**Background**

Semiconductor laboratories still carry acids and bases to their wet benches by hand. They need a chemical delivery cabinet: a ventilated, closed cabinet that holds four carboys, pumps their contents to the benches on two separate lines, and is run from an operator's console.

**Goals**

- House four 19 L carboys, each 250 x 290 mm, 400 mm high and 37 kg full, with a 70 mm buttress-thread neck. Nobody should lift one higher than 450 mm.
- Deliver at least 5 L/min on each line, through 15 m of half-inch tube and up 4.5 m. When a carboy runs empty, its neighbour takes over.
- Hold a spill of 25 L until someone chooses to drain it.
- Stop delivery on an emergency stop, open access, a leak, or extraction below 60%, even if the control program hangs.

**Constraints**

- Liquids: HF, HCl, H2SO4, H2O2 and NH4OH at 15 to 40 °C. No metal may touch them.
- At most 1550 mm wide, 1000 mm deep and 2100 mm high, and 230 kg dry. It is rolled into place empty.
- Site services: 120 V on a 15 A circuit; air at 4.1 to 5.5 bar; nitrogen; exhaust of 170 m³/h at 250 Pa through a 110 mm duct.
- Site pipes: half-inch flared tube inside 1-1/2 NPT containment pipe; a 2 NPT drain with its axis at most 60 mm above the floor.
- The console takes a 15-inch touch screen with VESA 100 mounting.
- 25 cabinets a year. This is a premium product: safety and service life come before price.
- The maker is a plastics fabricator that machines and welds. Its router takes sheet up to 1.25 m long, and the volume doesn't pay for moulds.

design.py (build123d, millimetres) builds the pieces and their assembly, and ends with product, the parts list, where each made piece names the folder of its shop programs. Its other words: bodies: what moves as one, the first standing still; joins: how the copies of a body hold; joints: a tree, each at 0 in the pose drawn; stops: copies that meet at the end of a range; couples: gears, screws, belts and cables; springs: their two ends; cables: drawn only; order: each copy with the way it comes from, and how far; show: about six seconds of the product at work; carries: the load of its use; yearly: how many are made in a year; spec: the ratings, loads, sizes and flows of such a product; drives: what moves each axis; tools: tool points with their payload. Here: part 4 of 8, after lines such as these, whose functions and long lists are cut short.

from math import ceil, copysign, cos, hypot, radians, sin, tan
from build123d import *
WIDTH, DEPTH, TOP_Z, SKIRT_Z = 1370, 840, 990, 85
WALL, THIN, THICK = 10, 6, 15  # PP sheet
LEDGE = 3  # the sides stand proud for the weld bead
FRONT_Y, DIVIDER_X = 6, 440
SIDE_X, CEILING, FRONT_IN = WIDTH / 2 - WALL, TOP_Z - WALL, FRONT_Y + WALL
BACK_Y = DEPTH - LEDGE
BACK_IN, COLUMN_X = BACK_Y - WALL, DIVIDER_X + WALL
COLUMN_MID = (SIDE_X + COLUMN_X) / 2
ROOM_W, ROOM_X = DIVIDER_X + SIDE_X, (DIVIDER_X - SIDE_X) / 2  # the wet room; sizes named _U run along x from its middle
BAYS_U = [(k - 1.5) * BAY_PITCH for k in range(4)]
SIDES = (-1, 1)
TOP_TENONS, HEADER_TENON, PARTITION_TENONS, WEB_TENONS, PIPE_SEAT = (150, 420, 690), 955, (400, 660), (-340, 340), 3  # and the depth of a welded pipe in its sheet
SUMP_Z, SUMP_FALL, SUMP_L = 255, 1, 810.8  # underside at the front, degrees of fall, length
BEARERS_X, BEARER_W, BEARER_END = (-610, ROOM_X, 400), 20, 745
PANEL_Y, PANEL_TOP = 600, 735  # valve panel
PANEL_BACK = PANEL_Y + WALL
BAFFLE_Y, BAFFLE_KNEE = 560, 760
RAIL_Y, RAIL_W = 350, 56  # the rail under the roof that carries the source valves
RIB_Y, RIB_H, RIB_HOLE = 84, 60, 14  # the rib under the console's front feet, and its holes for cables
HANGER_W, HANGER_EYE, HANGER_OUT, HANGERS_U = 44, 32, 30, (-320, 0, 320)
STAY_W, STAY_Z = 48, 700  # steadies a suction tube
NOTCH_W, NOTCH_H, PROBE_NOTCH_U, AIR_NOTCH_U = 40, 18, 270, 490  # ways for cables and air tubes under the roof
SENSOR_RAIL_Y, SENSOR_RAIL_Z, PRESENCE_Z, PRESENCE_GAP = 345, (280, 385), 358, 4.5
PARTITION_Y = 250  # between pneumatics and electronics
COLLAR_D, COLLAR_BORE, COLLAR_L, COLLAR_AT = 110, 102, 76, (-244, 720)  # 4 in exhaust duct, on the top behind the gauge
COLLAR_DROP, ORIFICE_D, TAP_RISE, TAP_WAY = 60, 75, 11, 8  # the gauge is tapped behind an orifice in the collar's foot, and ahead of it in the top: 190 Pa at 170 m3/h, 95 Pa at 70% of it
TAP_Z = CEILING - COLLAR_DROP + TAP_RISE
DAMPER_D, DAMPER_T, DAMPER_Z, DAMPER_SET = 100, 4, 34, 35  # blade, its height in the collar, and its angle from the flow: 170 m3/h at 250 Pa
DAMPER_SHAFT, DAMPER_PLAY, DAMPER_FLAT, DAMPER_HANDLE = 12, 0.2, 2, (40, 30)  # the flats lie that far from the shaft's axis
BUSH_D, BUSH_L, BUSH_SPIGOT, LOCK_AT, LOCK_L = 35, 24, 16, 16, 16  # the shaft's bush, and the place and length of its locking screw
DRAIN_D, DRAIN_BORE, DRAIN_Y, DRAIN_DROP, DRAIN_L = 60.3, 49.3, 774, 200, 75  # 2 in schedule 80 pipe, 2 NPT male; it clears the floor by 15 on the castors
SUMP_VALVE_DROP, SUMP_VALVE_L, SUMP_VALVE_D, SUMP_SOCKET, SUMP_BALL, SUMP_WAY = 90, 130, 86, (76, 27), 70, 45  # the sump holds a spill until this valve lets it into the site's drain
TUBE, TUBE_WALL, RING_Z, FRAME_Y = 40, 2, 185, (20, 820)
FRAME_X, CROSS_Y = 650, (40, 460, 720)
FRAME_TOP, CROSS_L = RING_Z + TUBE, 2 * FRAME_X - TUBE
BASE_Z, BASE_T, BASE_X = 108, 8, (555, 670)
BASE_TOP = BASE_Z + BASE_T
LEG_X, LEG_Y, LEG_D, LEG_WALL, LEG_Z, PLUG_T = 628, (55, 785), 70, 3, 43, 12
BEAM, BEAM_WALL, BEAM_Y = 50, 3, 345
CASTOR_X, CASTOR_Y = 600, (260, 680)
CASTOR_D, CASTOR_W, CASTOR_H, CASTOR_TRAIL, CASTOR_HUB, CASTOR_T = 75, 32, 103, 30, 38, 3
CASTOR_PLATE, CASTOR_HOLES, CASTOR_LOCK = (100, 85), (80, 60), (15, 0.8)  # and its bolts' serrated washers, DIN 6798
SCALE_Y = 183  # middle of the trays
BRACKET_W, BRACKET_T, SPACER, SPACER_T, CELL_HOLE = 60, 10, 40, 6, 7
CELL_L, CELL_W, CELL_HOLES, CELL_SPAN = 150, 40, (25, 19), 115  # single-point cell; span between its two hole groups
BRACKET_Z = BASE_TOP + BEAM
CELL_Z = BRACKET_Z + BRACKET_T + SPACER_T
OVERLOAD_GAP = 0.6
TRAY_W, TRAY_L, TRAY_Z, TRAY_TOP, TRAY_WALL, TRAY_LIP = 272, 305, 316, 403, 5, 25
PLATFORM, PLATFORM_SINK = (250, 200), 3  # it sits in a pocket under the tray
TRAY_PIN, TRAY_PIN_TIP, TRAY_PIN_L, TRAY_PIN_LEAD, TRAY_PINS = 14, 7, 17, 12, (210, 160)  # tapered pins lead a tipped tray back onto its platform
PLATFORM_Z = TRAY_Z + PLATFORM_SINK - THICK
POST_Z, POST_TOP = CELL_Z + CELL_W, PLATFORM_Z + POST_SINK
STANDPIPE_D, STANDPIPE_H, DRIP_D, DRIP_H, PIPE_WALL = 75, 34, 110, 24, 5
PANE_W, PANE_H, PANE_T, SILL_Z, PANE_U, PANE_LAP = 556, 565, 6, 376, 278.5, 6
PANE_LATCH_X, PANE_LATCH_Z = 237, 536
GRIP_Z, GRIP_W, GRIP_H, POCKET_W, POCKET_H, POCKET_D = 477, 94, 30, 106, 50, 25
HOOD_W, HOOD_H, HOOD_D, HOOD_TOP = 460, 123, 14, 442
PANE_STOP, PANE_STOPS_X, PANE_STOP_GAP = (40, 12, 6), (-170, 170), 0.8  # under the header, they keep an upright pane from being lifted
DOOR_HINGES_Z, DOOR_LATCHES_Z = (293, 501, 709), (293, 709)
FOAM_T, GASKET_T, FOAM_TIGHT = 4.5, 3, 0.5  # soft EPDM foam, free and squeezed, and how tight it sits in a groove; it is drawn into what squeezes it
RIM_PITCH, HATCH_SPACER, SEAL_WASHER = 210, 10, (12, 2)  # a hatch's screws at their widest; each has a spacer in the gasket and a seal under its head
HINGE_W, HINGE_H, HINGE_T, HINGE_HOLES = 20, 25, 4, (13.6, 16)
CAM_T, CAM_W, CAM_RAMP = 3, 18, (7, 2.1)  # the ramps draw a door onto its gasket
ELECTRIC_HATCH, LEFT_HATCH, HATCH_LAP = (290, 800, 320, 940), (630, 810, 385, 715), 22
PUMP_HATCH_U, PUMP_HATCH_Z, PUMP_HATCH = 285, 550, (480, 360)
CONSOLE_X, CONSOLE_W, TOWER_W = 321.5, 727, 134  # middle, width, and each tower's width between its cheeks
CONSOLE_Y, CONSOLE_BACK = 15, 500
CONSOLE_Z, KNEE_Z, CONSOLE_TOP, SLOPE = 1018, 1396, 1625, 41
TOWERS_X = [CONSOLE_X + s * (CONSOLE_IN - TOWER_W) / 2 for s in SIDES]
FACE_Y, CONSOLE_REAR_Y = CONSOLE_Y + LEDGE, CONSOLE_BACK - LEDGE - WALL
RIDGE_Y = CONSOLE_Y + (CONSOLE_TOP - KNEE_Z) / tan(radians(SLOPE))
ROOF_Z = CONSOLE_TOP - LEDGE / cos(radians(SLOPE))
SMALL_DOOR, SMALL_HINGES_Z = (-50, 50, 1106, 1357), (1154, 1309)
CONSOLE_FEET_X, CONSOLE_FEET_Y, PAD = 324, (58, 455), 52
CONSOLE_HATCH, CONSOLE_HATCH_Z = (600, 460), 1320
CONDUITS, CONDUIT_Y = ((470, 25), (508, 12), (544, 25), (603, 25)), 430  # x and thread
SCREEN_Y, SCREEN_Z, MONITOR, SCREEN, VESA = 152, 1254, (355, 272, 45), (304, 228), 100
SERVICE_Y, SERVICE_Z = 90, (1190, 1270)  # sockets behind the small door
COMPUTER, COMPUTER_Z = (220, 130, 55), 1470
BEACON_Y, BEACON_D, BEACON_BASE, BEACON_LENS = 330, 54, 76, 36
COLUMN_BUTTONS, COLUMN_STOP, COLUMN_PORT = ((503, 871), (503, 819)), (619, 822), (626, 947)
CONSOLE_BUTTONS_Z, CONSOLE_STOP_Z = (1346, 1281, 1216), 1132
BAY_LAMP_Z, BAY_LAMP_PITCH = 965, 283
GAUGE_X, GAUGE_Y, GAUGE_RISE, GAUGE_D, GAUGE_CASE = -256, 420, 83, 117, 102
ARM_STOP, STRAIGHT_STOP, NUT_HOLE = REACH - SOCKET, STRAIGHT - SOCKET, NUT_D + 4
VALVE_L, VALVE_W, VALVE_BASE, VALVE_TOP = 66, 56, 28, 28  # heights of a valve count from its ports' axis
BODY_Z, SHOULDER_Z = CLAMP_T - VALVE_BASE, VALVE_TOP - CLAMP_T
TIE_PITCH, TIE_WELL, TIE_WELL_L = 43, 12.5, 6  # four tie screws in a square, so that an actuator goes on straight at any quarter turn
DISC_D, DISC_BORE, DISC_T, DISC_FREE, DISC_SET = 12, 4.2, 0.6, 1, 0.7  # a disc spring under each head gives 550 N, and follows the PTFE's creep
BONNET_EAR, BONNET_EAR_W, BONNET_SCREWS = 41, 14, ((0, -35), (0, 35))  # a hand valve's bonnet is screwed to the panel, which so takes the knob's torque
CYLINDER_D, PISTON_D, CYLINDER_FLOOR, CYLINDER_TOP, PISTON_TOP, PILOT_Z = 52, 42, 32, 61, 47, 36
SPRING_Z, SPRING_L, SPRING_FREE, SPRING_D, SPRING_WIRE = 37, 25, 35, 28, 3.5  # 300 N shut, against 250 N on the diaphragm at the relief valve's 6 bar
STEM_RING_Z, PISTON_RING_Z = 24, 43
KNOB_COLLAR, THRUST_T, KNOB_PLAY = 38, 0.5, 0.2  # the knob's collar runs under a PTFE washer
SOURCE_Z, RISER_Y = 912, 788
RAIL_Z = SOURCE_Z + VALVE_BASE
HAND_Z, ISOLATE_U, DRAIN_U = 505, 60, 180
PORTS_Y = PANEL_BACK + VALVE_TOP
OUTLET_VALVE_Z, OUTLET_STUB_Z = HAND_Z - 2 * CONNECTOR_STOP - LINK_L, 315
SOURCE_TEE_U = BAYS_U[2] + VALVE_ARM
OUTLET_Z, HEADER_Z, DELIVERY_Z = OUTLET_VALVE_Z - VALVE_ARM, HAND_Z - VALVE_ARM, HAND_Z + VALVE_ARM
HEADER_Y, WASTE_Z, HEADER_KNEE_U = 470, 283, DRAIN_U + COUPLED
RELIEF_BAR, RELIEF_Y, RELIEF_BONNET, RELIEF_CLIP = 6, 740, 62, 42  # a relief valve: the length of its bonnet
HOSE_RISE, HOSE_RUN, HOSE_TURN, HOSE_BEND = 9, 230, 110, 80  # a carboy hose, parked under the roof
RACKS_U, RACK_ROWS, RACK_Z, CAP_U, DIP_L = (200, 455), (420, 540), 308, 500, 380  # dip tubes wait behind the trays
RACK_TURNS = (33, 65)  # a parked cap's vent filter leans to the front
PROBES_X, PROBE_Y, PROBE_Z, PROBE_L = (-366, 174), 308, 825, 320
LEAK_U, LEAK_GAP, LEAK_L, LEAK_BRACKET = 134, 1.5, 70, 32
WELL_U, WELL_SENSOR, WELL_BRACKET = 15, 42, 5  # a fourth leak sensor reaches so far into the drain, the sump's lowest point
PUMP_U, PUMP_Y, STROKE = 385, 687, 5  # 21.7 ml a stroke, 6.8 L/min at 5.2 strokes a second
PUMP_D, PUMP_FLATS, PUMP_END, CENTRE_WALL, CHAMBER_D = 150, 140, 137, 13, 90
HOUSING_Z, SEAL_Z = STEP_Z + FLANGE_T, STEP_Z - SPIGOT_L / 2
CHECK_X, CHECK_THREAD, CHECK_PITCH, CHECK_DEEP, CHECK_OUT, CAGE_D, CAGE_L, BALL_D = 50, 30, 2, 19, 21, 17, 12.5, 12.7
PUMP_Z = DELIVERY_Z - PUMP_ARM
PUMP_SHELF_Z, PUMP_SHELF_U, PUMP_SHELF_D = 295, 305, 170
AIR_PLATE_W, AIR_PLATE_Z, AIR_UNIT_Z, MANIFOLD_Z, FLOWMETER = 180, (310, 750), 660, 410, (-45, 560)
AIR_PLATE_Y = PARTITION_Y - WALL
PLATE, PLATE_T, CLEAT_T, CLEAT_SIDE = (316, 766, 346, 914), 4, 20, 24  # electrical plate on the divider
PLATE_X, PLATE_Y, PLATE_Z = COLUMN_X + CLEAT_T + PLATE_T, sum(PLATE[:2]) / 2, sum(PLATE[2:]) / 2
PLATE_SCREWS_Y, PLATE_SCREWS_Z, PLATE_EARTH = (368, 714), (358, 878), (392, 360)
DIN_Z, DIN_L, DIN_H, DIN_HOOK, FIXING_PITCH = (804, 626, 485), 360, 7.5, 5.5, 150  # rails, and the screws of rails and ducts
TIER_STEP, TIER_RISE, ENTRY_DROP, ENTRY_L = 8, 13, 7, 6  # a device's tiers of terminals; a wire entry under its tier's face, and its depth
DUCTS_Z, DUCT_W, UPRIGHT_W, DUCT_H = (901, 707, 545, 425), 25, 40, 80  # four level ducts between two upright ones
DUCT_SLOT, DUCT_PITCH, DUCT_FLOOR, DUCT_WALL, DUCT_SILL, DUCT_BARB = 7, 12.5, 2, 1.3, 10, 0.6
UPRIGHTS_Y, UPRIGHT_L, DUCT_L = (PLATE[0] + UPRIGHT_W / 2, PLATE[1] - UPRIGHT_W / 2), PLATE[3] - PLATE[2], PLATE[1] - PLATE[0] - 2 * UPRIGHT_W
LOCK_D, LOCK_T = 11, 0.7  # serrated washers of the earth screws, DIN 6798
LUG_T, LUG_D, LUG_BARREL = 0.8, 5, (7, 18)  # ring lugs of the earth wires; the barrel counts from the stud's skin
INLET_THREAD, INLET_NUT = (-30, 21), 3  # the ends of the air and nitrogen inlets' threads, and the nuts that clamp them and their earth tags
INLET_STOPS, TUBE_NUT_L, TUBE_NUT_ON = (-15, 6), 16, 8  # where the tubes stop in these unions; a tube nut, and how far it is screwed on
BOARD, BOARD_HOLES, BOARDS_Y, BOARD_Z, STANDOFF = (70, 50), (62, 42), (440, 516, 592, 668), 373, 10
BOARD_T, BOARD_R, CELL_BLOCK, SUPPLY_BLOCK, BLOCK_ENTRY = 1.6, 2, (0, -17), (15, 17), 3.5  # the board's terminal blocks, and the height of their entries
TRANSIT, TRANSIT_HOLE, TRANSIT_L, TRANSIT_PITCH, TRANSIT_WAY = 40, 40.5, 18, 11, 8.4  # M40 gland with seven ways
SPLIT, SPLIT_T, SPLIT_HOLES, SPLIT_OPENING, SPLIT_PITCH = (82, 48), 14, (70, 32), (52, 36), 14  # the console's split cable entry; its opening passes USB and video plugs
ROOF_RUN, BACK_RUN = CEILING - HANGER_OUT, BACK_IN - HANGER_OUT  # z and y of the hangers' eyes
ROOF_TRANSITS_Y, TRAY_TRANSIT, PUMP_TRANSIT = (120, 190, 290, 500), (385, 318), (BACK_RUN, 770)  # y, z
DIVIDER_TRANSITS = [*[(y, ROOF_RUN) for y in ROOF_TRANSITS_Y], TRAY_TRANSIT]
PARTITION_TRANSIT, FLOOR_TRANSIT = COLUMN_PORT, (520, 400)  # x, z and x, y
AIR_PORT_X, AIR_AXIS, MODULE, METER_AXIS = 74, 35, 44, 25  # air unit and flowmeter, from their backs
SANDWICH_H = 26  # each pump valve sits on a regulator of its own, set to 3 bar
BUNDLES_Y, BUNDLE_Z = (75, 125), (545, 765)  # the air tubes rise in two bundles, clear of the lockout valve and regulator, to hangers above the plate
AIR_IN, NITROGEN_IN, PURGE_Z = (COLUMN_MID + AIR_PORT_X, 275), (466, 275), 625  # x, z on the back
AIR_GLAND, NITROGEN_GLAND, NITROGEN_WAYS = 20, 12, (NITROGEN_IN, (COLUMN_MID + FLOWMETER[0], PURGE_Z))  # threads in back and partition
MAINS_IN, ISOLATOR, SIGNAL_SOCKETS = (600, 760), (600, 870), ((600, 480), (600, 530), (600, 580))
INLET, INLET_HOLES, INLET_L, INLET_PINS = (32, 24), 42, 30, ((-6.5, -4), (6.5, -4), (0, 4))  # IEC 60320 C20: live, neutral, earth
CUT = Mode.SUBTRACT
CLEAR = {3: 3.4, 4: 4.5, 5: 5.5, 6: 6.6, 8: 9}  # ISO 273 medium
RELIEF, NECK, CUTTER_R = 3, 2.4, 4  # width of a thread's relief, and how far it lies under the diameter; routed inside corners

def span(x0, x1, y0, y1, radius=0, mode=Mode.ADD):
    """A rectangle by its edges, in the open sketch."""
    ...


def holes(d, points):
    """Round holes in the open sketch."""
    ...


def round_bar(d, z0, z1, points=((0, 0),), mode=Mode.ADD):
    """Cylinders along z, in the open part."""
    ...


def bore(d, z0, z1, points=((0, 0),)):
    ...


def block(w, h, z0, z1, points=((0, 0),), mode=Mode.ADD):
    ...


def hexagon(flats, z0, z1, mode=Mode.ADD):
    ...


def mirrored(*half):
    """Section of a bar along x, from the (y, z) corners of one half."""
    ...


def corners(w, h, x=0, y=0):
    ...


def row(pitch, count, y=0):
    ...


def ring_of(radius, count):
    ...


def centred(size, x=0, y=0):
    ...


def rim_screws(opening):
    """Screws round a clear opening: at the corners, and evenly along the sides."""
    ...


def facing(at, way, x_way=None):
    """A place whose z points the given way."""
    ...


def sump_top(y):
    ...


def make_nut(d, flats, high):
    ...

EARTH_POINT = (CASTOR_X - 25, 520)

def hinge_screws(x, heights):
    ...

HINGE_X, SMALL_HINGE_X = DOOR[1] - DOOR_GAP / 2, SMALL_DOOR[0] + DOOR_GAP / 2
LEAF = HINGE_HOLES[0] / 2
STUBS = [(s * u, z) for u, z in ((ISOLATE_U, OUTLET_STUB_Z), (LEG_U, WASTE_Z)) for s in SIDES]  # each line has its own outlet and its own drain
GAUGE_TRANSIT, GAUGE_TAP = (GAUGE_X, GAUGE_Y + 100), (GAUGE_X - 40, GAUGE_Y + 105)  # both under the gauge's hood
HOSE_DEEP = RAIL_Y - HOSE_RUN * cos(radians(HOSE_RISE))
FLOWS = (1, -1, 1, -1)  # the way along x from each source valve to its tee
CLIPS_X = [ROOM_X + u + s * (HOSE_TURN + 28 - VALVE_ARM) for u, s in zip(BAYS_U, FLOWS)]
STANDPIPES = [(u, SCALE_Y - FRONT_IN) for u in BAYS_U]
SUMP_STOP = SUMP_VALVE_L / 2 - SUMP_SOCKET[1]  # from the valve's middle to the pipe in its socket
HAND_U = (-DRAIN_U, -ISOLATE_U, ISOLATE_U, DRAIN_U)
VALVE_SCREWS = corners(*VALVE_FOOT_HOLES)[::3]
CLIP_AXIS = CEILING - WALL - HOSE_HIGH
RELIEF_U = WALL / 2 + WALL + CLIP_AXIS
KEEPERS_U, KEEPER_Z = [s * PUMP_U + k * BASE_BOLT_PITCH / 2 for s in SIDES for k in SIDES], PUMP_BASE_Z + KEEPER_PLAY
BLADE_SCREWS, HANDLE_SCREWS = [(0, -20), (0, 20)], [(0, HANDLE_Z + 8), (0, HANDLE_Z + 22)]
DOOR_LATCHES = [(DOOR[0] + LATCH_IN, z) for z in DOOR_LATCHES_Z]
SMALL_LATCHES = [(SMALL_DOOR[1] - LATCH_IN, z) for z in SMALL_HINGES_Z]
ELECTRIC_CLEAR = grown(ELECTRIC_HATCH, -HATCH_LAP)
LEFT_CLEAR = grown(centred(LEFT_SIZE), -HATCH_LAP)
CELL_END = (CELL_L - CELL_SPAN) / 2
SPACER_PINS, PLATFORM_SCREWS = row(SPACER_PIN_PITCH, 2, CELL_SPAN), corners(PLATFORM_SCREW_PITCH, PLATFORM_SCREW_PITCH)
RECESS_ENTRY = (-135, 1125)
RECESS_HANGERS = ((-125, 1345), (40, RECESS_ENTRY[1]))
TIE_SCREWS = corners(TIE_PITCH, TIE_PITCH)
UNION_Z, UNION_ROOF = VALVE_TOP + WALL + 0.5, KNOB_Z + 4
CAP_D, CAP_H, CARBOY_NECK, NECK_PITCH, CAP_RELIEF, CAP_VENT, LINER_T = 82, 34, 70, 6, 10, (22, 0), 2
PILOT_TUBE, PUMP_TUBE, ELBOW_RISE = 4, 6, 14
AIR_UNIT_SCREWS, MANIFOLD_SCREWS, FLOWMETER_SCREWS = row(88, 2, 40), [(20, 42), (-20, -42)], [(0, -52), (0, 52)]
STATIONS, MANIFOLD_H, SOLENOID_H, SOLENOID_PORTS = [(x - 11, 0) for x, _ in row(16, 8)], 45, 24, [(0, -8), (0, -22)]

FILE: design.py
def solenoid_valve(tube, ports):
    with BuildPart() as valve:
        block(15, 66, 0, SOLENOID_H)
        block(15, 26, SOLENOID_H, 42, [(0, 18)])  # coil
        round_bar(5, 42, 43.5, [(0, 12)])  # manual override
        round_bar(tube + 5, SOLENOID_H, SOLENOID_H + 5, ports)  # push-in collets
        bore(tube, SOLENOID_H - 10, SOLENOID_H + 5, ports)
    return valve.part


def make_solenoid_valve():
    return solenoid_valve(PUMP_TUBE, SOLENOID_PORTS)


def make_pilot_solenoid_valve():
    return solenoid_valve(PILOT_TUBE, SOLENOID_PORTS[:1])


def make_pump_regulator():
    """A plate between manifold and valve; gauge and locking knob hang below them."""
    with BuildPart() as regulator:
        block(15, 92, 0, SANDWICH_H, [(0, -13)])
        round_bar(15, SANDWICH_H, SANDWICH_H + 10, [(0, -48)])
        with Locations(facing((0, -59, SANDWICH_H / 2), (0, -1, 0))):
            round_bar(13, 0, 16)
    return regulator.part


def make_nitrogen_flowmeter():
    with BuildPart() as meter:
        block(24, 118, 0, 3)
        bore(CLEAR[4], 0, 3, FLOWMETER_SCREWS)
        block(24, 90, 0, METER_AXIS + 12)
        round_bar(14, METER_AXIS, METER_AXIS + 30, [(0, -30)])  # needle valve
        with Locations(facing((0, 0, METER_AXIS), (0, 1, 0))):
            Cylinder(3.2, 90, mode=CUT)
    return meter.part


def compression_bulkhead(thread_d, tube):
    """A union, with a stop for the tube and a thread for its nut at each end."""
    with BuildPart() as fitting:
        round_bar(thread_d, *INLET_THREAD)
        hexagon(thread_d + 4, 0, 7)
        bore(0.8 * tube, *INLET_THREAD)
        for ends in zip(INLET_THREAD, INLET_STOPS):
            bore(tube, *sorted(ends))
    return fitting.part


def tube_nut(thread_d, tube):
    """Drawn with its ferrules, which bear on the union's end at z = 0"""
    with BuildPart() as nut:
        hexagon(thread_d + 4, -TUBE_NUT_ON, TUBE_NUT_L - TUBE_NUT_ON)
        bore(thread_d, -TUBE_NUT_ON, RELIEF)
        round_bar(tube + 3, 0, RELIEF)
        bore(tube, 0, TUBE_NUT_L)
    return nut.part


def make_air_tube_nut():
    return tube_nut(AIR_GLAND, 12.7)


def make_nitrogen_tube_nut():
    return tube_nut(NITROGEN_GLAND, 6.35)


def make_air_inlet():
    return compression_bulkhead(AIR_GLAND, 12.7)


def make_nitrogen_inlet():
    return compression_bulkhead(NITROGEN_GLAND, 6.35)


def make_air_inlet_nut():
    return make_nut(AIR_GLAND, 24, INLET_NUT)


def make_nitrogen_inlet_nut():
    return make_nut(NITROGEN_GLAND, 15, INLET_NUT)


def porous_bulkhead(thread_d, tube, length):
    """Screws into a wall; a tube is pushed into it from the other side."""
    with BuildPart() as body:
        round_bar(thread_d + 2, 0, length)
        fillet(body.edges().sort_by(Axis.Z)[-1], 2)
        round_bar(thread_d, -WALL, 0)
        hexagon(thread_d + 4, 0, 6)
        bore(tube, -WALL, 6)
        bore(tube - 2, 6, length - 3)
    return body.part


def make_air_silencer():
    return porous_bulkhead(AIR_GLAND, 12.7, 45)


def make_purge_diffuser():
    return porous_bulkhead(NITROGEN_GLAND, 6.35, 28)


def make_purge_breather():
    return porous_bulkhead(NITROGEN_GLAND, 7, 11)


# ======== Electrics
WAYS = [(0, 0), *ring_of(TRANSIT_PITCH, 6)]


def make_cable_transit():
    with BuildPart() as gland:
        round_bar(TRANSIT, -TRANSIT_L, 0)
        hexagon(44, 0, 6)
        round_bar(42, 6, 16)
        bore(TRANSIT_WAY, -TRANSIT_L, 16, WAYS)
    return gland.part


def make_transit_nut():
    return make_nut(TRANSIT, 46, 6)


SPLIT_WAYS, SPLIT_LEADS = row(SPLIT_PITCH, 3), (4, 3, 4)  # video, the screen's supply, keyboard


def make_split_entry_frame():
    """One of two like halves, which close round the insert."""
    with BuildPart() as half:
        with BuildSketch():
            RectangleRounded(*SPLIT, CUTTER_R)
            RectangleRounded(3 * SPLIT_PITCH, SPLIT_PITCH, 2, mode=CUT)
            holes(CLEAR[4], corners(*SPLIT_HOLES))
            split(bisect_by=Plane.XZ)
        extrude(amount=SPLIT_T)
    return half.part


def make_split_entry_insert():
    """Slit to each way, so that a lead goes in with its plug on; its two rims take the frame."""
    with BuildPart() as insert:
        with BuildSketch():
            RectangleRounded(3 * SPLIT_PITCH, SPLIT_PITCH, 2)
        extrude(amount=SPLIT_T)
        for z in (-2, SPLIT_T):
            block(3 * SPLIT_PITCH + 4, SPLIT_PITCH + 4, z, z + 2)
        for (x, y), d in zip(SPLIT_WAYS, SPLIT_LEADS):
            bore(d, -2, SPLIT_T + 2, [(x, y)])
            block(0.1, SPLIT_PITCH, -2, SPLIT_T + 2, [(x, SPLIT_PITCH / 2)], CUT)
    return insert.part


def tube_gland(thread_d, tube):
    with BuildPart() as gland:
        round_bar(thread_d, -9, 24)
        hexagon(thread_d + 4, 0, 6)
        hexagon(thread_d + 4, 11, 20)
        bore(tube, -9, 24)
    return gland.part


def make_air_tube_gland():
    return tube_gland(AIR_GLAND, 12.7)


def make_nitrogen_tube_gland():
    return tube_gland(NITROGEN_GLAND, 6.35)


def make_mains_inlet():
    with BuildPart() as inlet:
        with BuildSketch():
            RectangleRounded(INLET_HOLES + 11, INLET[1] + 10, 3)
            holes(CLEAR[3], row(INLET_HOLES, 2))
        extrude(amount=3)
        with BuildSketch():
            RectangleRounded(*INLET, CUTTER_R)
        extrude(amount=8 - INLET_L)
        with BuildSketch(Plane.XY.offset(3)):
            RectangleRounded(29, 21, 4)
        extrude(amount=-19, mode=CUT)
        block(5, 2, -INLET_L, -1, INLET_PINS)  # pins and tabs
    return inlet.part


PLATE_SCREWS = [(y, z) for y in PLATE_SCREWS_Y for z in PLATE_SCREWS_Z]
RAIL_SCREWS = [(PLATE_Y + x, z) for z in DIN_Z for x, _ in row(FIXING_PITCH, 3)]
DUCT_HOLES, UPRIGHT_HOLES = row(2 * FIXING_PITCH, 2), row(1.5 * FIXING_PITCH, 3)
DUCT_SCREWS = [(PLATE_Y + x, z) for z in DUCTS_Z for x, _ in DUCT_HOLES] + [(y, PLATE_Z + x) for y in UPRIGHTS_Y for x, _ in UPRIGHT_HOLES]
BOARD_POSTS = [p for y in BOARDS_Y for p in corners(*BOARD_HOLES, y, BOARD_Z)]


def make_plate_cleat():
    with BuildPart() as cleat:
        with BuildSketch():
            span(-CLEAT_SIDE / 2, CLEAT_SIDE / 2, *PLATE[2:])
            holes(5, [(0, z) for z in PLATE_SCREWS_Z])  # tapped
        extrude(amount=CLEAT_T)
    return cleat.part


def make_electrical_plate():
    with BuildPart() as plate:
        with BuildSketch():
            span(*PLATE, 5)
            holes(7, PLATE_SCREWS)
            holes(4, RAIL_SCREWS + DUCT_SCREWS)  # tapped
            holes(3, BOARD_POSTS)  # tapped
            holes(CLEAR[6], [PLATE_EARTH])
        extrude(amount=-PLATE_T)
    return plate.part

def ring_lug(d):
    start, end = [d / 2 + x for x in LUG_BARREL]
    with BuildPart() as lug:
        with BuildSketch():
            Circle(d / 2 + 3)
            span(0, start + 2, -2, 2)
            holes(d + 0.4, [(0, 0)])
        extrude(amount=LUG_T)
        with Locations(facing((0, 0, LUG_D / 2 + 0.1), (1, 0, 0))):
            round_bar(LUG_D, start, end)
            bore(3, start + 2, end)
    return lug.part


def make_earth_lug():
    return ring_lug(6)


def make_air_inlet_earth_tag():
    return ring_lug(AIR_GLAND)


def make_nitrogen_inlet_earth_tag():
    return ring_lug(NITROGEN_GLAND)


def make_din_rail():
    """EN 60715, 35 x 7.5."""
    with BuildPart() as rail:
        extrude(mirrored((12.5, 1), (12.5, DIN_H), (17.5, DIN_H), (17.5, DIN_H - 1), (13.5, DIN_H - 1), (13.5, 0)), DIN_L / 2, both=True)
        bore(CLEAR[4], 0, 1, row(FIXING_PITCH, 3))
    return rail.part


DUCT_SLOTS, UPRIGHT_SLOTS, DUCT_WINDOWS = row(DUCT_PITCH, 29), row(DUCT_PITCH, 45), [(z - PLATE_Z, 0) for z in DUCTS_Z]
BARB_Z, DUCT_RIM = DUCT_H - 4.5, DUCT_H - 1.5


def slotted_duct(w, length, slots, screws, windows=()):
    """Along x; the fingers end in barbs for the cover, and are broken out where another duct joins."""
    side, neck, t = w / 2, w / 2 - 2, DUCT_WALL
    with BuildPart() as duct:
        extrude(mirrored((side, 0), (side, BARB_Z - 5.5), (neck, BARB_Z - 3.5), (neck, BARB_Z), (neck + DUCT_BARB, BARB_Z), (neck, DUCT_RIM), (neck - t, DUCT_RIM),
                         (neck - t, BARB_Z - 4), (side - t, BARB_Z - 6), (side - t, DUCT_FLOOR)), length / 2, both=True)
        block(DUCT_SLOT, w, DUCT_SILL, DUCT_H, slots, CUT)
        for middle, _ in windows:
            near = [x for x, _ in slots if abs(x - middle) < (DUCT_W + DUCT_PITCH) / 2]
            block(near[-1] - near[0], w, DUCT_SILL, DUCT_H, [((near[0] + near[-1]) / 2, 0)], CUT)
        bore(CLEAR[4], 0, DUCT_FLOOR, screws)
    return duct.part


def duct_cover(w, length):
    inside = w / 2 - DUCT_WALL
    with BuildPart() as cover:
        extrude(mirrored((w / 2, DUCT_H), (w / 2, BARB_Z - 2.5), (inside, BARB_Z - 2.5), (inside - DUCT_BARB, BARB_Z), (inside, BARB_Z), (inside, DUCT_RIM)), length / 2, both=True)
    return cover.part


def make_wire_duct():
    return slotted_duct(DUCT_W, DUCT_L, DUCT_SLOTS, DUCT_HOLES)


def make_wire_duct_cover():
    return duct_cover(DUCT_W, DUCT_L - 1)


def make_upright_duct():
    return slotted_duct(UPRIGHT_W, UPRIGHT_L, UPRIGHT_SLOTS, UPRIGHT_HOLES, DUCT_WINDOWS)


def make_upright_duct_cover():
    return duct_cover(UPRIGHT_W, UPRIGHT_L)


DEVICES = {  # width, height, depth, height of the front; depth of the first tier, tiers, ways in a tier and their pitch
    "Rail end stop": (8, 45, 28, 30, 20, 1, 0, 0),
    "Main breaker": (35.6, 85, 68, 45, 44, 1, 2, 17.8),
    "Control breaker": (17.8, 85, 68, 45, 44, 1, 1, 17.8),
    "Contactor": (45, 85, 97, 51, 64, 1, 5, 8.6),
    "Power supply": (60, 125, 113, 100, 95, 1, 4, 7.5),
    "Safety controller": (45, 100, 115, 64, 52, 2, 8, 5),
    "Interface relay": (6.2, 90, 76, 44, 34, 2, 1, 5),
    "Earth block": (36, 48, 26, 24, 24, 1, 4, 8),
    "Controller": (130, 100, 70, 60, 44, 1, 24, 5),
    "Digital module": (70, 100, 70, 60, 44, 2, 12, 5),
    "Alarm output module": (45, 100, 70, 60, 44, 1, 8, 5),
    "Analogue module": (45, 100, 70, 60, 44, 1, 8, 5),
    "Terminal module": (68, 64, 58, 14, 26, 3, 12, 5)}
BUS_WAYS = (1, 4)


def rail_device(name):
    """Its lips take the flanges of an EN 60715 rail, whose face is z = 0; each tier has wire entries above and below, and wells for their screws."""
    w, h, deep, nose, shoulder, tiers, ways, pitch = DEVICES[name]
    size = min(0.7 * pitch, 7)
    with BuildPart() as device:
        block(w, nose, -DIN_HOOK, deep)
        for tier in range(tiers):
            block(w, h - 2 * tier * TIER_STEP, -DIN_HOOK, shoulder + tier * TIER_RISE)
        block(w, 32, -DIN_HOOK, 0, mode=CUT)
        block(w, 35.2, -1.2, 0, mode=CUT)
        for tier in range(tiers * bool(ways)):
            edge, face = h / 2 - tier * TIER_STEP, shoulder + tier * TIER_RISE
            block(size, 2 * ENTRY_L, face - ENTRY_DROP - size / 2, face - ENTRY_DROP + size / 2, row(pitch, ways, edge) + row(pitch, ways, -edge), CUT)
            bore(size, face - 2.5, face, row(pitch, ways, edge - size / 2 - 2) + row(pitch, ways, size / 2 + 2 - edge))
    return device.part


def make_rail_end_stop():
    with BuildPart() as end_stop:
        add(rail_device("Rail end stop"))
        bore(5.5, 18, DEVICES["Rail end stop"][2])  # for its clamping screw
    return end_stop.part


def breaker(name):
    w, _, deep, *_ = DEVICES[name]
    with BuildPart() as device:
        add(rail_device(name))
        with Locations(facing((0, -6, deep - 3), (1, 0, 0))):
            Cylinder(8, w - 7)
        block(w - 4, 5, deep, deep + 9, [(0, 1)])  # toggle
    return device.part


def make_main_breaker():
    return breaker("Main breaker")


def make_control_breaker():
    return breaker("Control breaker")


def make_contactor():
    deep = DEVICES["Contactor"][2]
    with BuildPart() as device:
        add(rail_device("Contactor"))
        block(24, 16, deep - 4, deep, mode=CUT)
        block(12, 8, deep - 4, deep - 1)  # the armature shows whether it has pulled in
    return device.part


def make_power_supply():
    _, h, deep, *_ = DEVICES["Power supply"]
    with BuildPart() as device:
        add(rail_device("Power supply"))
        for z in (8, 32, 56):
            block(3, 3, z, z + 20, row(6, 9, h / 2) + row(6, 9, -h / 2), CUT)  # vents
        bore(4, deep - 2, deep, row(16, 2, 36))  # lamp and trimmer
    return device.part


def make_interface_relay():
    w, _, deep, nose, *_ = DEVICES["Interface relay"]
    with BuildPart() as device:
        add(rail_device("Interface relay"))
        block(w - 1.2, 28, deep, deep + 4, [(0, -4)])  # the plug-in relay
        block(w - 1.2, 4, deep, deep + 9, [(0, nose / 2 - 6)])  # and its ejector
    return device.part


def with_lamps(name, count):
    """A row of lamps for the terminals above, and one for those below."""
    _, _, deep, nose, *_, pitch = DEVICES[name]
    with BuildPart() as device:
        add(rail_device(name))
        block(2, 3, deep - 0.6, deep, row(pitch, count, nose / 3) + row(pitch, count, -nose / 3), CUT)
    return device.part


def make_safety_controller():
    return with_lamps("Safety controller", 8)


def make_controller():
    _, h, _, _, shoulder, _, ways, pitch = DEVICES["Controller"]
    with BuildPart() as device:
        add(with_lamps("Controller", 14))
        block(14, 2 * ENTRY_L, shoulder - ENTRY_DROP - 8, shoulder - ENTRY_DROP + 4, [row(pitch, ways, -h / 2)[way] for way in BUS_WAYS], CUT)  # RJ45 sockets
    return device.part


def make_digital_module():
    return with_lamps("Digital module", 12)


def make_alarm_output_module():
    return with_lamps("Alarm output module", 8)


def make_analogue_module():
    return with_lamps("Analogue module", 4)


def make_earth_block():
    return rail_device("Earth block")


def make_terminal_module():
    return rail_device("Terminal module")


def make_scale_amplifier_board():
    with BuildPart() as board:
        with BuildSketch():
            RectangleRounded(*BOARD, BOARD_R)
            holes(3.2, corners(*BOARD_HOLES))
        extrude(amount=BOARD_T)
    return board.part


def make_board_standoff():
    with BuildPart() as standoff:
        round_bar(6.5, 0, STANDOFF)
        chamfer(standoff.edges().filter_by(GeomType.CIRCLE), 0.44)
        with BuildSketch():
            RegularPolygon(5.5 / 2, 6, major_radius=False, rotation=30)
        extrude(amount=STANDOFF, mode=Mode.INTERSECT)
        bore(3, STANDOFF - 6, STANDOFF)
        round_bar(2.35, -0.75, 0)  # undercut
        round_bar(3, -6, -0.75)
        chamfer(standoff.edges().group_by(Axis.Z)[0], 0.3)
    return standoff.part


def make_isolator_plate():
    with BuildPart() as plate:
        with BuildSketch():
            RectangleRounded(64, 64, 5)
        extrude(amount=8)
        round_bar(22, -WALL - 8, 0)
        bore(8.2, -6, 8)
    return plate.part


def make_isolator_knob():
    with BuildPart() as knob:
        round_bar(8, -6, 8.2)
        round_bar(46, 8.2, 16)
        block(12, 52, 16, 34)
    return knob.part


def make_isolator_switch():
    with BuildPart() as switch:
        block(46, 60, -WALL - 58, -WALL - 8)
    return switch.part


# ======== Places
X, Y, Z = Vector(1, 0, 0), Vector(0, 1, 0), Vector(0, 0, 1)
FLIP = Rot(180, 0, 0)


def front(x, y, z=0):
    return facing((x, y, z), -Y, X)


def rear(x, y, z=0):
    return facing((x, y, z), Y, -X)


def right(x, y=0, z=0):
    return facing((x, y, z), X, Y)


def at(places, z, points=((0, 0),)):
    """Places at height z and at the points, in each of the given places."""
    return [place * Pos(x, y, z) for place in places for x, y in points]


def room(u, y, z):
    return Vector(ROOM_X + u, y, z)


def tube_from(start, heading, toward):
    return facing(start + heading * ARM_STOP, heading.cross(toward), heading)


LEGS = [Pos(s * LEG_X, y, 0) for s in SIDES for y in LEG_Y]
CASTORS = [Pos(s * CASTOR_X, y, BASE_Z) * Rot(0, 0, -90) for s in SIDES for y in CASTOR_Y]
SCALES = [Pos(room(u, SCALE_Y, 0)) for u in BAYS_U]
SUMP = Pos(room(0, FRONT_IN, SUMP_Z)) * Rot(-SUMP_FALL, 0, 0)
DRAIN = SUMP * Pos(0, DRAIN_Y, WALL - DRAIN_DROP)
SUMP_VALVE = SUMP * Pos(0, DRAIN_Y, WALL - SUMP_VALVE_DROP)
BUSH = rear(*COLLAR_AT, CEILING + DAMPER_Z)
DAMPER = BUSH * Rot(0, 0, 90 - DAMPER_SET)
BLADE = DAMPER * rear(0, DAMPER_FLAT)
FRONT, DOOR_FACE = front(0, FRONT_IN), front(TOWERS_X[0], FACE_Y + WALL)
RIGHT, LEFT = right(SIDE_X), facing((-SIDE_X, sum(LEFT_HATCH[:2]) / 2, sum(LEFT_HATCH[2:]) / 2), -X, -Y)
PUMP_HATCHES = [rear(*room(s * PUMP_HATCH_U, BACK_Y, PUMP_HATCH_Z)) for s in SIDES]
CONSOLE_REAR = rear(CONSOLE_X, CONSOLE_BACK - LEDGE, CONSOLE_HATCH_Z)
SIDE_FIXINGS = at([RIGHT], -GASKET_T, rim_screws(ELECTRIC_CLEAR)) + at([LEFT], -GASKET_T, rim_screws(LEFT_CLEAR))
REAR_FIXINGS = at(PUMP_HATCHES, 0, rim_screws(centred(PUMP_HATCH))) + at([CONSOLE_REAR], 0, rim_screws(centred(CONSOLE_HATCH)))
PANES = [front(*room(s * PANE_U, PANE_T, SILL_Z)) for s in SIDES]
HINGES = [front(HINGE_X, FRONT_Y, z) for z in DOOR_HINGES_Z] + [DOOR_FACE * Pos(SMALL_HINGE_X, z, WALL) * Rot(0, 0, 180) for z in SMALL_HINGES_Z]
LATCHES = [p * Rot(0, 0, 180) for p in at([FRONT], WALL, DOOR_LATCHES)] + at([DOOR_FACE], WALL, SMALL_LATCHES)
PANE_LATCHES = [p * Rot(0, 0, 90) for p in at(PANES, PANE_T, row(2 * PANE_LATCH_X, 2, PANE_LATCH_Z))]
SLOPE_FOOT = Pos(CONSOLE_X, CONSOLE_Y, KNEE_Z) * Rot(SLOPE, 0, 0)
CONSOLE_FEET = [Pos(CONSOLE_X + s * CONSOLE_FEET_X, y, 0) for s in SIDES for y in CONSOLE_FEET_Y]
BIG_CONDUITS, SMALL_CONDUITS = [[Pos(x, CONDUIT_Y, 0) * Rot(0, 0, 30) for x, d in CONDUITS if d == size] for size in (25, 12)]
ARM, MONITOR_BACK = front(CONSOLE_X, RIDGE_Y, SCREEN_Z), front(CONSOLE_X, SCREEN_Y + MONITOR[2], SCREEN_Z)
COMPUTER_BACK = rear(CONSOLE_X, RIDGE_Y + 2 * WALL, COMPUTER_Z)
BEACON = Pos(TOWERS_X[1], BEACON_Y, ROOF_Z)
BUTTONS = [front(x, FRONT_Y, z) for x, z in COLUMN_BUTTONS] + [front(TOWERS_X[1], FACE_Y, z) for z in CONSOLE_BUTTONS_Z]
LIT, UNLIT = (0, 3), (1, 2, 4)  # power on; alarm silence and power off
GUARDS = [front(COLUMN_STOP[0], FRONT_Y, COLUMN_STOP[1]), front(TOWERS_X[1], FACE_Y, CONSOLE_STOP_Z)]
BAY_LAMPS = at([front(ROOM_X, FRONT_Y)], 0, row(BAY_LAMP_PITCH, 4, BAY_LAMP_Z))
SERVICE_PORT = front(COLUMN_PORT[0], FRONT_Y, COLUMN_PORT[1])
USB_SOCKETS = [front(TOWERS_X[0], SERVICE_Y, z) for z in SERVICE_Z]
REAR_SOCKETS = [rear(x, BACK_Y, z) for x, z in SIGNAL_SOCKETS]
MAIN_SWITCH, MAINS_INLET = [rear(x, BACK_Y, z) for x, z in (ISOLATOR, MAINS_IN)]
GAUGE = front(GAUGE_X, GAUGE_Y, TOP_Z + GAUGE_RISE)

SOURCE_AT = [room(u, RAIL_Y, SOURCE_Z) for u in BAYS_U]
OUTLET_AT = [room(s * ISOLATE_U, PORTS_Y, OUTLET_VALVE_Z) for s in SIDES]
AIR_VALVES = [facing(p, -Z, X * s) for p, s in zip(SOURCE_AT, FLOWS)] + [facing(p, Y, -Z) for p in OUTLET_AT]
ACTUATORS = [facing(p, -Z, -X) for p in SOURCE_AT] + [facing(p, Y, -X) for p in OUTLET_AT]
HAND_VALVES = [facing(room(u, PORTS_Y, HAND_Z), -Y, -Z) for u in HAND_U]
TIE_WELLS = [p * FLIP for p in at(AIR_VALVES + HAND_VALVES, TIE_WELL_L - VALVE_BASE, TIE_SCREWS)]
HOSE_WAY = Vector(0, -cos(radians(HOSE_RISE)), sin(radians(HOSE_RISE)))
RELIEF_AT = [room(s * RELIEF_U, RELIEF_Y, HEADER_Z) for s in SIDES]
CLIPS = [Pos(x, HOSE_DEEP, CEILING - WALL) * FLIP for x in CLIPS_X] + [facing(p - Vector(s * CLIP_AXIS, 0, RELIEF_CLIP), X * s, Z) for p, s in zip(RELIEF_AT, SIDES)]
PUMP_AT = [room(s * PUMP_U, PUMP_Y, PUMP_Z) for s in SIDES]
PUMPS = [right(*p) for p in PUMP_AT]
PUMP_ENDS = [facing(p, X * k, Y * k) for p in PUMP_AT for k in SIDES]
CHECKS_AT = [p + X * k * CHECK_X for p in PUMP_AT for k in SIDES]
INLET_CHECKS, OUTLET_CHECKS = [[facing(p + Z * k * PUMP_FLATS / 2, Z * k, X) for p in CHECKS_AT] for k in SIDES]
GALLERIES = [facing(p + Z * k * PUMP_FLATS / 2, Z * k, X * s) for p, s in zip(PUMP_AT, SIDES) for k in SIDES]
PUMP_BASES = [Pos(p.X, p.Y, PUMP_SHELF_Z) for p in PUMP_AT]
DIP_SETS = [facing(room(s * CAP_U, y, RACK_Z), X * s, Z) * Rot(0, 0, s * turn) for s in SIDES for y, turn in zip(RACK_ROWS, RACK_TURNS)]
VENTS = at(DIP_SETS, 0, [CAP_VENT])
LEAKS = [(ROOM_X + LEAK_U, PANEL_Y - HANGER_OUT)] + [(ROOM_X + s * LEAK_U, BACK_RUN) for s in SIDES]
INTERLOCKS = [rear(*room(s * (PANE_U - PANE_LATCH_X), FRONT_IN + CAM_T + 2, ROOF_RUN)) for s in SIDES]
WELL = Pos(room(WELL_U, BACK_RUN, sump_top(BACK_RUN)))
SENSOR_BRACKETS = [Pos(x, y, sump_top(y) + LEAK_BRACKET) for x, y in LEAKS] + at(INTERLOCKS, 14) + at([WELL], WELL_BRACKET)
PROBES = [Pos(x, PROBE_Y, PROBE_Z) for x in PROBES_X]
LAMP = facing(room(0, RAIL_Y, RAIL_Z), -Z, X)
HANGERS = {  # by the sheet that they are welded to
    "Sump floor": [SUMP * right(u, FLOOR_TRANSIT[1] - FRONT_IN, -HANGER_OUT) for u in HANGERS_U[::2]],
    "Back panel": [facing(room(u, BACK_RUN, z), X, -Z) for z in (ROOF_RUN, PUMP_TRANSIT[1]) for u in HANGERS_U],
    "Top": [right(*room(u, y, ROOF_RUN)) for y in ROOF_TRANSITS_Y[1:] for u in HANGERS_U if y < RAIL_Y or u > -PROBE_NOTCH_U] + [front(x, PROBE_Y + 8, ROOF_RUN) for x in PROBES_X],
    "Divider": [facing((COLUMN_X + HANGER_OUT, y, BUNDLE_Z[1]), Z, Y) for y in BUNDLES_Y],
    "Recess wall": [facing((CONSOLE_X + x, RIDGE_Y + WALL + HANGER_OUT, z), X, Z) for x, z in RECESS_HANGERS]}

AIR_UNIT, MANIFOLD = front(COLUMN_MID, AIR_PLATE_Y, AIR_UNIT_Z), front(COLUMN_MID, AIR_PLATE_Y, MANIFOLD_Z)
METER = front(COLUMN_MID + FLOWMETER[0], AIR_PLATE_Y, FLOWMETER[1])
ELECTRICS = right(PLATE_X)
TRANSITS = [right(COLUMN_X, y, z) for y, z in DIVIDER_TRANSITS] + [
    rear(PARTITION_TRANSIT[0], PARTITION_Y + WALL, PARTITION_TRANSIT[1]), Pos(*FLOOR_TRANSIT, FRAME_TOP + WALL), Pos(*GAUGE_TRANSIT, TOP_Z), right(COLUMN_X, *PUMP_TRANSIT)]
SPLIT_ENTRY = rear(CONSOLE_X + RECESS_ENTRY[0], RIDGE_Y + WALL, RECESS_ENTRY[1])
RAIL_ROWS = [["Rail end stop", *names, "Rail end stop"] for names in (
    ["Safety controller", "Contactor", *["Interface relay"] * 6, *["Control breaker"] * 3, "Rail end stop", "Power supply", "Rail end stop", "Main breaker", "Earth block"],
    ["Controller", "Digital module", "Alarm output module", "Analogue module"],
    ["Terminal module"] * 5)]
ON_RAILS = [(name, rail, PLATE_Y + sum(widths[:k]) + (widths[k] - sum(widths)) / 2)
            for rail, names in enumerate(RAIL_ROWS) for widths in [[DEVICES[name][0] for name in names]] for k, name in enumerate(names)]
DUCTS, UPRIGHTS = at([ELECTRICS], 0, [(PLATE_Y, z) for z in DUCTS_Z]), [ELECTRICS * Pos(y, PLATE_Z) * Rot(0, 0, 90) for y in UPRIGHTS_Y]
EARTH_POINTS = [Pos(*EARTH_POINT, BASE_TOP) * Rot(0, 0, -90), ELECTRICS * Pos(*PLATE_EARTH) * Rot(0, 0, 90)]
AIR_TAG, NITROGEN_TAG = [front(x, BACK_IN, z) * Rot(0, 0, 90) for x, z in (AIR_IN, NITROGEN_IN)]
AIR_UNION, NITROGEN_UNION = [rear(x, BACK_Y, z) for x, z in (AIR_IN, NITROGEN_IN)]
UNION_ENDS = [Pos(0, 0, INLET_THREAD[0]) * FLIP, Pos(0, 0, INLET_THREAD[1])]

PLACES = {
    # Frame
    "Base plate": [Pos(0, 0, BASE_TOP) * Rot(0, 180, 0), Pos(0, 0, BASE_Z)],
    "Leg": at(LEGS, LEG_Z + PLUG_T),
    "Leg plug": at(LEGS, LEG_Z),
    "Frame post": [facing((s * (FRAME_X + TUBE / 2), y, (BASE_TOP + RING_Z) / 2), X * -s, Z) for s in SIDES for y in (LEG_Y[0], BEAM_Y, LEG_Y[1])],
    "Side rail": [Pos(s * FRAME_X, sum(FRAME_Y) / 2, RING_Z) * Rot(0, 0, 90) for s in SIDES],
    "Cross tube": [Pos(0, y, RING_Z) for y in CROSS_Y],
    "Scale beam": [Pos(0, BEAM_Y, BASE_TOP)],
    "Scale bracket": at(SCALES, BRACKET_Z),
    "Levelling foot": LEGS,
    "Foot lock nut": at(LEGS, LEG_Z - 6),
    "Castor plate": CASTORS,
    "Castor fork": CASTORS,
    "Castor wheel": CASTORS,
    "Castor washer": [p * FLIP for p in at(CASTORS, -CASTOR_T, corners(*CASTOR_HOLES))],
    "Castor bolt": [p * FLIP for p in at(CASTORS, -CASTOR_T - CASTOR_LOCK[1], corners(*CASTOR_HOLES))],
    "Earth screw": at(EARTH_POINTS, LOCK_T + LUG_T),
    "Earth lug": at(EARTH_POINTS, LOCK_T),
    "Earth washer": EARTH_POINTS,
    "Earth nut": [ELECTRICS * Pos(*PLATE_EARTH, -PLATE_T) * FLIP],
    # Shell
    "Bearer": [right(x, 0, FRAME_TOP) for x in BEARERS_X],
    "Bearer bolt": [Pos(x, y, RING_Z - TUBE_WALL) * FLIP for x in BEARERS_X for y in CROSS_Y],
    "Bearer sleeve": [Pos(x, y, FRAME_TOP - TUBE_WALL) * FLIP for x in BEARERS_X for y in CROSS_Y],
    "Sump floor": [SUMP],
    "Standpipe": at([SUMP], WALL - PIPE_SEAT, STANDPIPES),
    "Drain downpipe": [DRAIN],
    "Drain spigot": [DRAIN * rear(0, 0)],
    "Drain well": at([SUMP_VALVE], SUMP_STOP),
    "Sump valve body": [SUMP_VALVE],
    "Sump valve ball": [SUMP_VALVE],
    "Left wall": [right(-WIDTH / 2)],
    "Right wall": [RIGHT],
    "Divider": [right(DIVIDER_X)],
    "Front panel": [FRONT],
    "Column front": [FRONT],
    "Sill": [Pos(room(0, 0, SILL_Z - THIN))],
    "Header": [front(ROOM_X, FRONT_IN)],
    "Back panel": [front(0, BACK_Y)],
    "Column back": [front(0, BACK_Y)],
    "Top": [Pos(0, 0, CEILING)],
    "Clip pad": at(CLIPS, -WALL),
    "Column floor": [Pos(0, 0, FRAME_TOP)],
    "Column partition": [front(0, PARTITION_Y + WALL)],
    "Valve panel": [front(ROOM_X, PANEL_BACK)],
    "Pump partition": [right(ROOM_X - WALL / 2)],
    "Baffle": [Pos(room(0, BAFFLE_Y, 0))],
    "Valve rail": [Pos(room(0, RAIL_Y, RAIL_Z))],
    "Roof web": [front(ROOM_X, RAIL_Y + WALL / 2)],
    "Roof rib": [front(ROOM_X, RIB_Y + THICK / 2)],
    "Cable hanger": [place for places in HANGERS.values() for place in places],
    "Riser stay": [Pos(room(s * SOURCE_TEE_U, 0, STAY_Z)) for s in SIDES],
    "Sensor rail": [front(ROOM_X, SENSOR_RAIL_Y + WALL)],
    "Dip tube rack": [right(ROOM_X + s * u - WALL / 2) for s in SIDES for u in RACKS_U],
    "Sensor bracket": SENSOR_BRACKETS,
    "Pump shelf": [Pos(p.X, p.Y, PUMP_SHELF_Z - THICK / 2) * Rot(0, turn, 0) for p, turn in zip(PUMP_AT, (180, 0))],
    "Shelf leg": [right(ROOM_X + s * (PUMP_SHELF_U + WALL / 2)) for s in SIDES],
    "Pump keeper": [right(*room(u, PANEL_BACK, KEEPER_Z)) for u in KEEPERS_U],
    "Exhaust collar": [Pos(*COLLAR_AT, CEILING)],
    "Exhaust orifice": [Pos(*COLLAR_AT, CEILING - COLLAR_DROP)],
    "Gauge tap fitting": [front(COLLAR_AT[0], COLLAR_AT[1] - COLLAR_D / 2, TAP_Z), Pos(*GAUGE_TAP, TOP_Z)],  # behind the orifice, and ahead of it
    "Damper bush": [BUSH],
    "Damper shaft": [DAMPER],
    "Damper blade": [BLADE],
    "Damper handle": [BLADE],
    "Damper screw": at([BLADE], DAMPER_T, BLADE_SCREWS + HANDLE_SCREWS),
    "Damper lock screw": [BUSH * right(DAMPER_SHAFT / 2 + LOCK_L, 0, COLLAR_D / 2 + LOCK_AT)],
    "Containment stub": [facing(room(u, BACK_IN, z), Y, Z if z == WASTE_Z else -Z) for u, z in STUBS],  # a drain's pipe falls away from the cabinet, and its weeps lie on top
    "Plate cleat": [right(COLUMN_X, y) for y in PLATE_SCREWS_Y],
    # Doors and hatches
    "Column door": [FRONT],
    "Column door frame": [FRONT],
    "Column door gasket": at([FRONT], -GASKET_T),
    "Console door": [DOOR_FACE],
    "Console door frame": [DOOR_FACE],
    "Console door gasket": at([DOOR_FACE], -GASKET_T),
    "Hinge fixed leaf": HINGES,
    "Hinge moving leaf": HINGES,
    "Hinge frame screw": at(HINGES, HINGE_T / 2, hinge_screws(LEAF, (0,))),
    "Hinge door screw": at(HINGES, HINGE_T / 2, hinge_screws(-LEAF, (0,))),
    "Door latch body": LATCHES,
    "Door latch knob": LATCHES,
    "Door latch cam": LATCHES,
    "Door latch nut": at(LATCHES, -WALL - 4),
    "Electronics hatch": [RIGHT],
    "Electronics hatch frame": [RIGHT],
    "Electronics hatch gasket": at([RIGHT], -GASKET_T),
    "Side hatch": [LEFT],
    "Side hatch frame": [LEFT],
    "Side hatch gasket": at([LEFT], -GASKET_T),
    "Side hatch screw": at(SIDE_FIXINGS, GASKET_T + WALL + SEAL_WASHER[1]),
    "Pump hatch": at(PUMP_HATCHES, GASKET_T),
    "Pump hatch gasket": PUMP_HATCHES,
    "Console hatch": at([CONSOLE_REAR], GASKET_T),
    "Console hatch gasket": [CONSOLE_REAR],
    "Rear hatch screw": at(REAR_FIXINGS, GASKET_T + WALL + SEAL_WASHER[1]),
    "Hatch spacer": SIDE_FIXINGS + REAR_FIXINGS,
    "Hatch washer": at(SIDE_FIXINGS + REAR_FIXINGS, GASKET_T + WALL),
    # Window
    "Window pane": PANES,
    "Handle pocket": at(PANES, 0, [(0, GRIP_Z + (POCKET_H - GRIP_H) / 2 - THIN)]),
    "Splash plate": at(PANES, -HOOD_D - PANE_T, [(0, HOOD_TOP - HOOD_H / 2)]),
    "Hood lid": [p * Rot(90, 0, 0) for p in at(PANES, -HOOD_D / 2, [(0, HOOD_TOP)])],
    "Hood rib": [p * Rot(0, 90, 0) * Pos(0, 0, -PANE_T / 2) for p in at(PANES, -HOOD_D / 2, row((HOOD_W - PANE_T) / 2, 3, HOOD_TOP - (HOOD_H + PANE_T) / 2))],
    "Pane drip rail": [Pos(p.position) for p in PANES],
    "Pane stop": at(PANES, -PANE_STOP[2], [(x, PANE_H - PANE_LAP - PANE_STOP_GAP - PANE_STOP[1] / 2) for x in PANE_STOPS_X]),
    "Window latch body": PANE_LATCHES,
    "Window latch knob": PANE_LATCHES,
    "Window latch cam": PANE_LATCHES,
    "Window latch nut": at(PANE_LATCHES, -PANE_T - 4),
    # Scales and trays
    "Load cell": [p * Rot(0, 0, -90) for p in at(SCALES, CELL_Z, [(0, CELL_END + CELL_SPAN)])],
    "Cell spacer": at(SCALES, CELL_Z - SPACER_T, [(0, CELL_SPAN)]),
    "Cell spacer pin": at(SCALES, CELL_Z - SPACER_T, SPACER_PINS),
    "Load cell screw": [p * FLIP for p in at(SCALES, BRACKET_Z, corners(*CELL_HOLES, 0, CELL_SPAN))],
    "Overload stop screw": [p * FLIP for p in at(SCALES, CELL_Z - OVERLOAD_GAP - 25)],
    "Overload stop nut": [p * FLIP for p in at(SCALES, BRACKET_Z)],
    "Scale post": at(SCALES, POST_Z),
    "Scale platform": at(SCALES, PLATFORM_Z),
    "Drip skirt": at(SCALES, PLATFORM_Z - DRIP_H),
    "Platform screw": at(SCALES, POST_TOP, corners(*CELL_HOLES)),
    "Platform top screw": at(SCALES, PLATFORM_Z + THICK, PLATFORM_SCREWS),
    "Tray floor": at(SCALES, TRAY_Z),
    "Tray pin": at(SCALES, TRAY_Z + PLATFORM_SINK, corners(*TRAY_PINS)),
    "Tray wall": at(SCALES, TRAY_Z + WALL),
    "Tray lip": [p * front(0, TRAY_WALL - TRAY_L / 2, TRAY_Z + WALL + TRAY_LIP / 2) for p in SCALES],
    # Valves
    "Valve body": AIR_VALVES + HAND_VALVES,

    "Valve diaphragm": AIR_VALVES + HAND_VALVES,
    "Valve base": AIR_VALVES + HAND_VALVES,
    "Valve disc spring": TIE_WELLS,
    "Valve tie screw": at(TIE_WELLS, DISC_SET),
    "Valve cylinder": ACTUATORS,
    "Valve piston": ACTUATORS,
    "Valve cap": ACTUATORS,
    "Valve spring": at(ACTUATORS, SPRING_Z),
    "Stem O-ring": at(ACTUATORS + HAND_VALVES, STEM_RING_Z),
    "Piston O-ring": at(ACTUATORS, PISTON_RING_Z),
    "Pilot fitting": [p * rear(0, CYLINDER_D / 2 - 1, PILOT_Z) for p in ACTUATORS],
    "Valve screw": [p * Pos(x, s * y, BODY_Z) for p, s in zip(AIR_VALVES, FLOWS + SIDES) for x, y in VALVE_SCREWS],
    "Hand valve bonnet": HAND_VALVES,
    "Hand valve stem": HAND_VALVES,
    "Hand valve knob": HAND_VALVES,
    "Knob thrust washer": at(HAND_VALVES, UNION_ROOF - THRUST_T),
    "Hand valve nut": HAND_VALVES,
    "Hand valve indicator": HAND_VALVES,
    "Hand valve screw": [p * FLIP for p in at(HAND_VALVES, SHOULDER_Z, BONNET_SCREWS)],
    "Relief valve": [Pos(p) for p in RELIEF_AT],
    # Pumps
    "Pump cylinder": PUMPS,
    "Pump rod": PUMPS,
    "Rod O-ring": PUMPS,
    "Pump push plate": PUMP_ENDS,
    "Pump bellows": PUMP_ENDS,
    "Wet side O-ring": at(PUMP_ENDS, SEAL_Z),
    "Air side O-ring": at(PUMP_ENDS, SEAL_Z),
    "Pump housing": PUMP_ENDS,
    "Pump foot": at(PUMP_ENDS, PUMP_END),
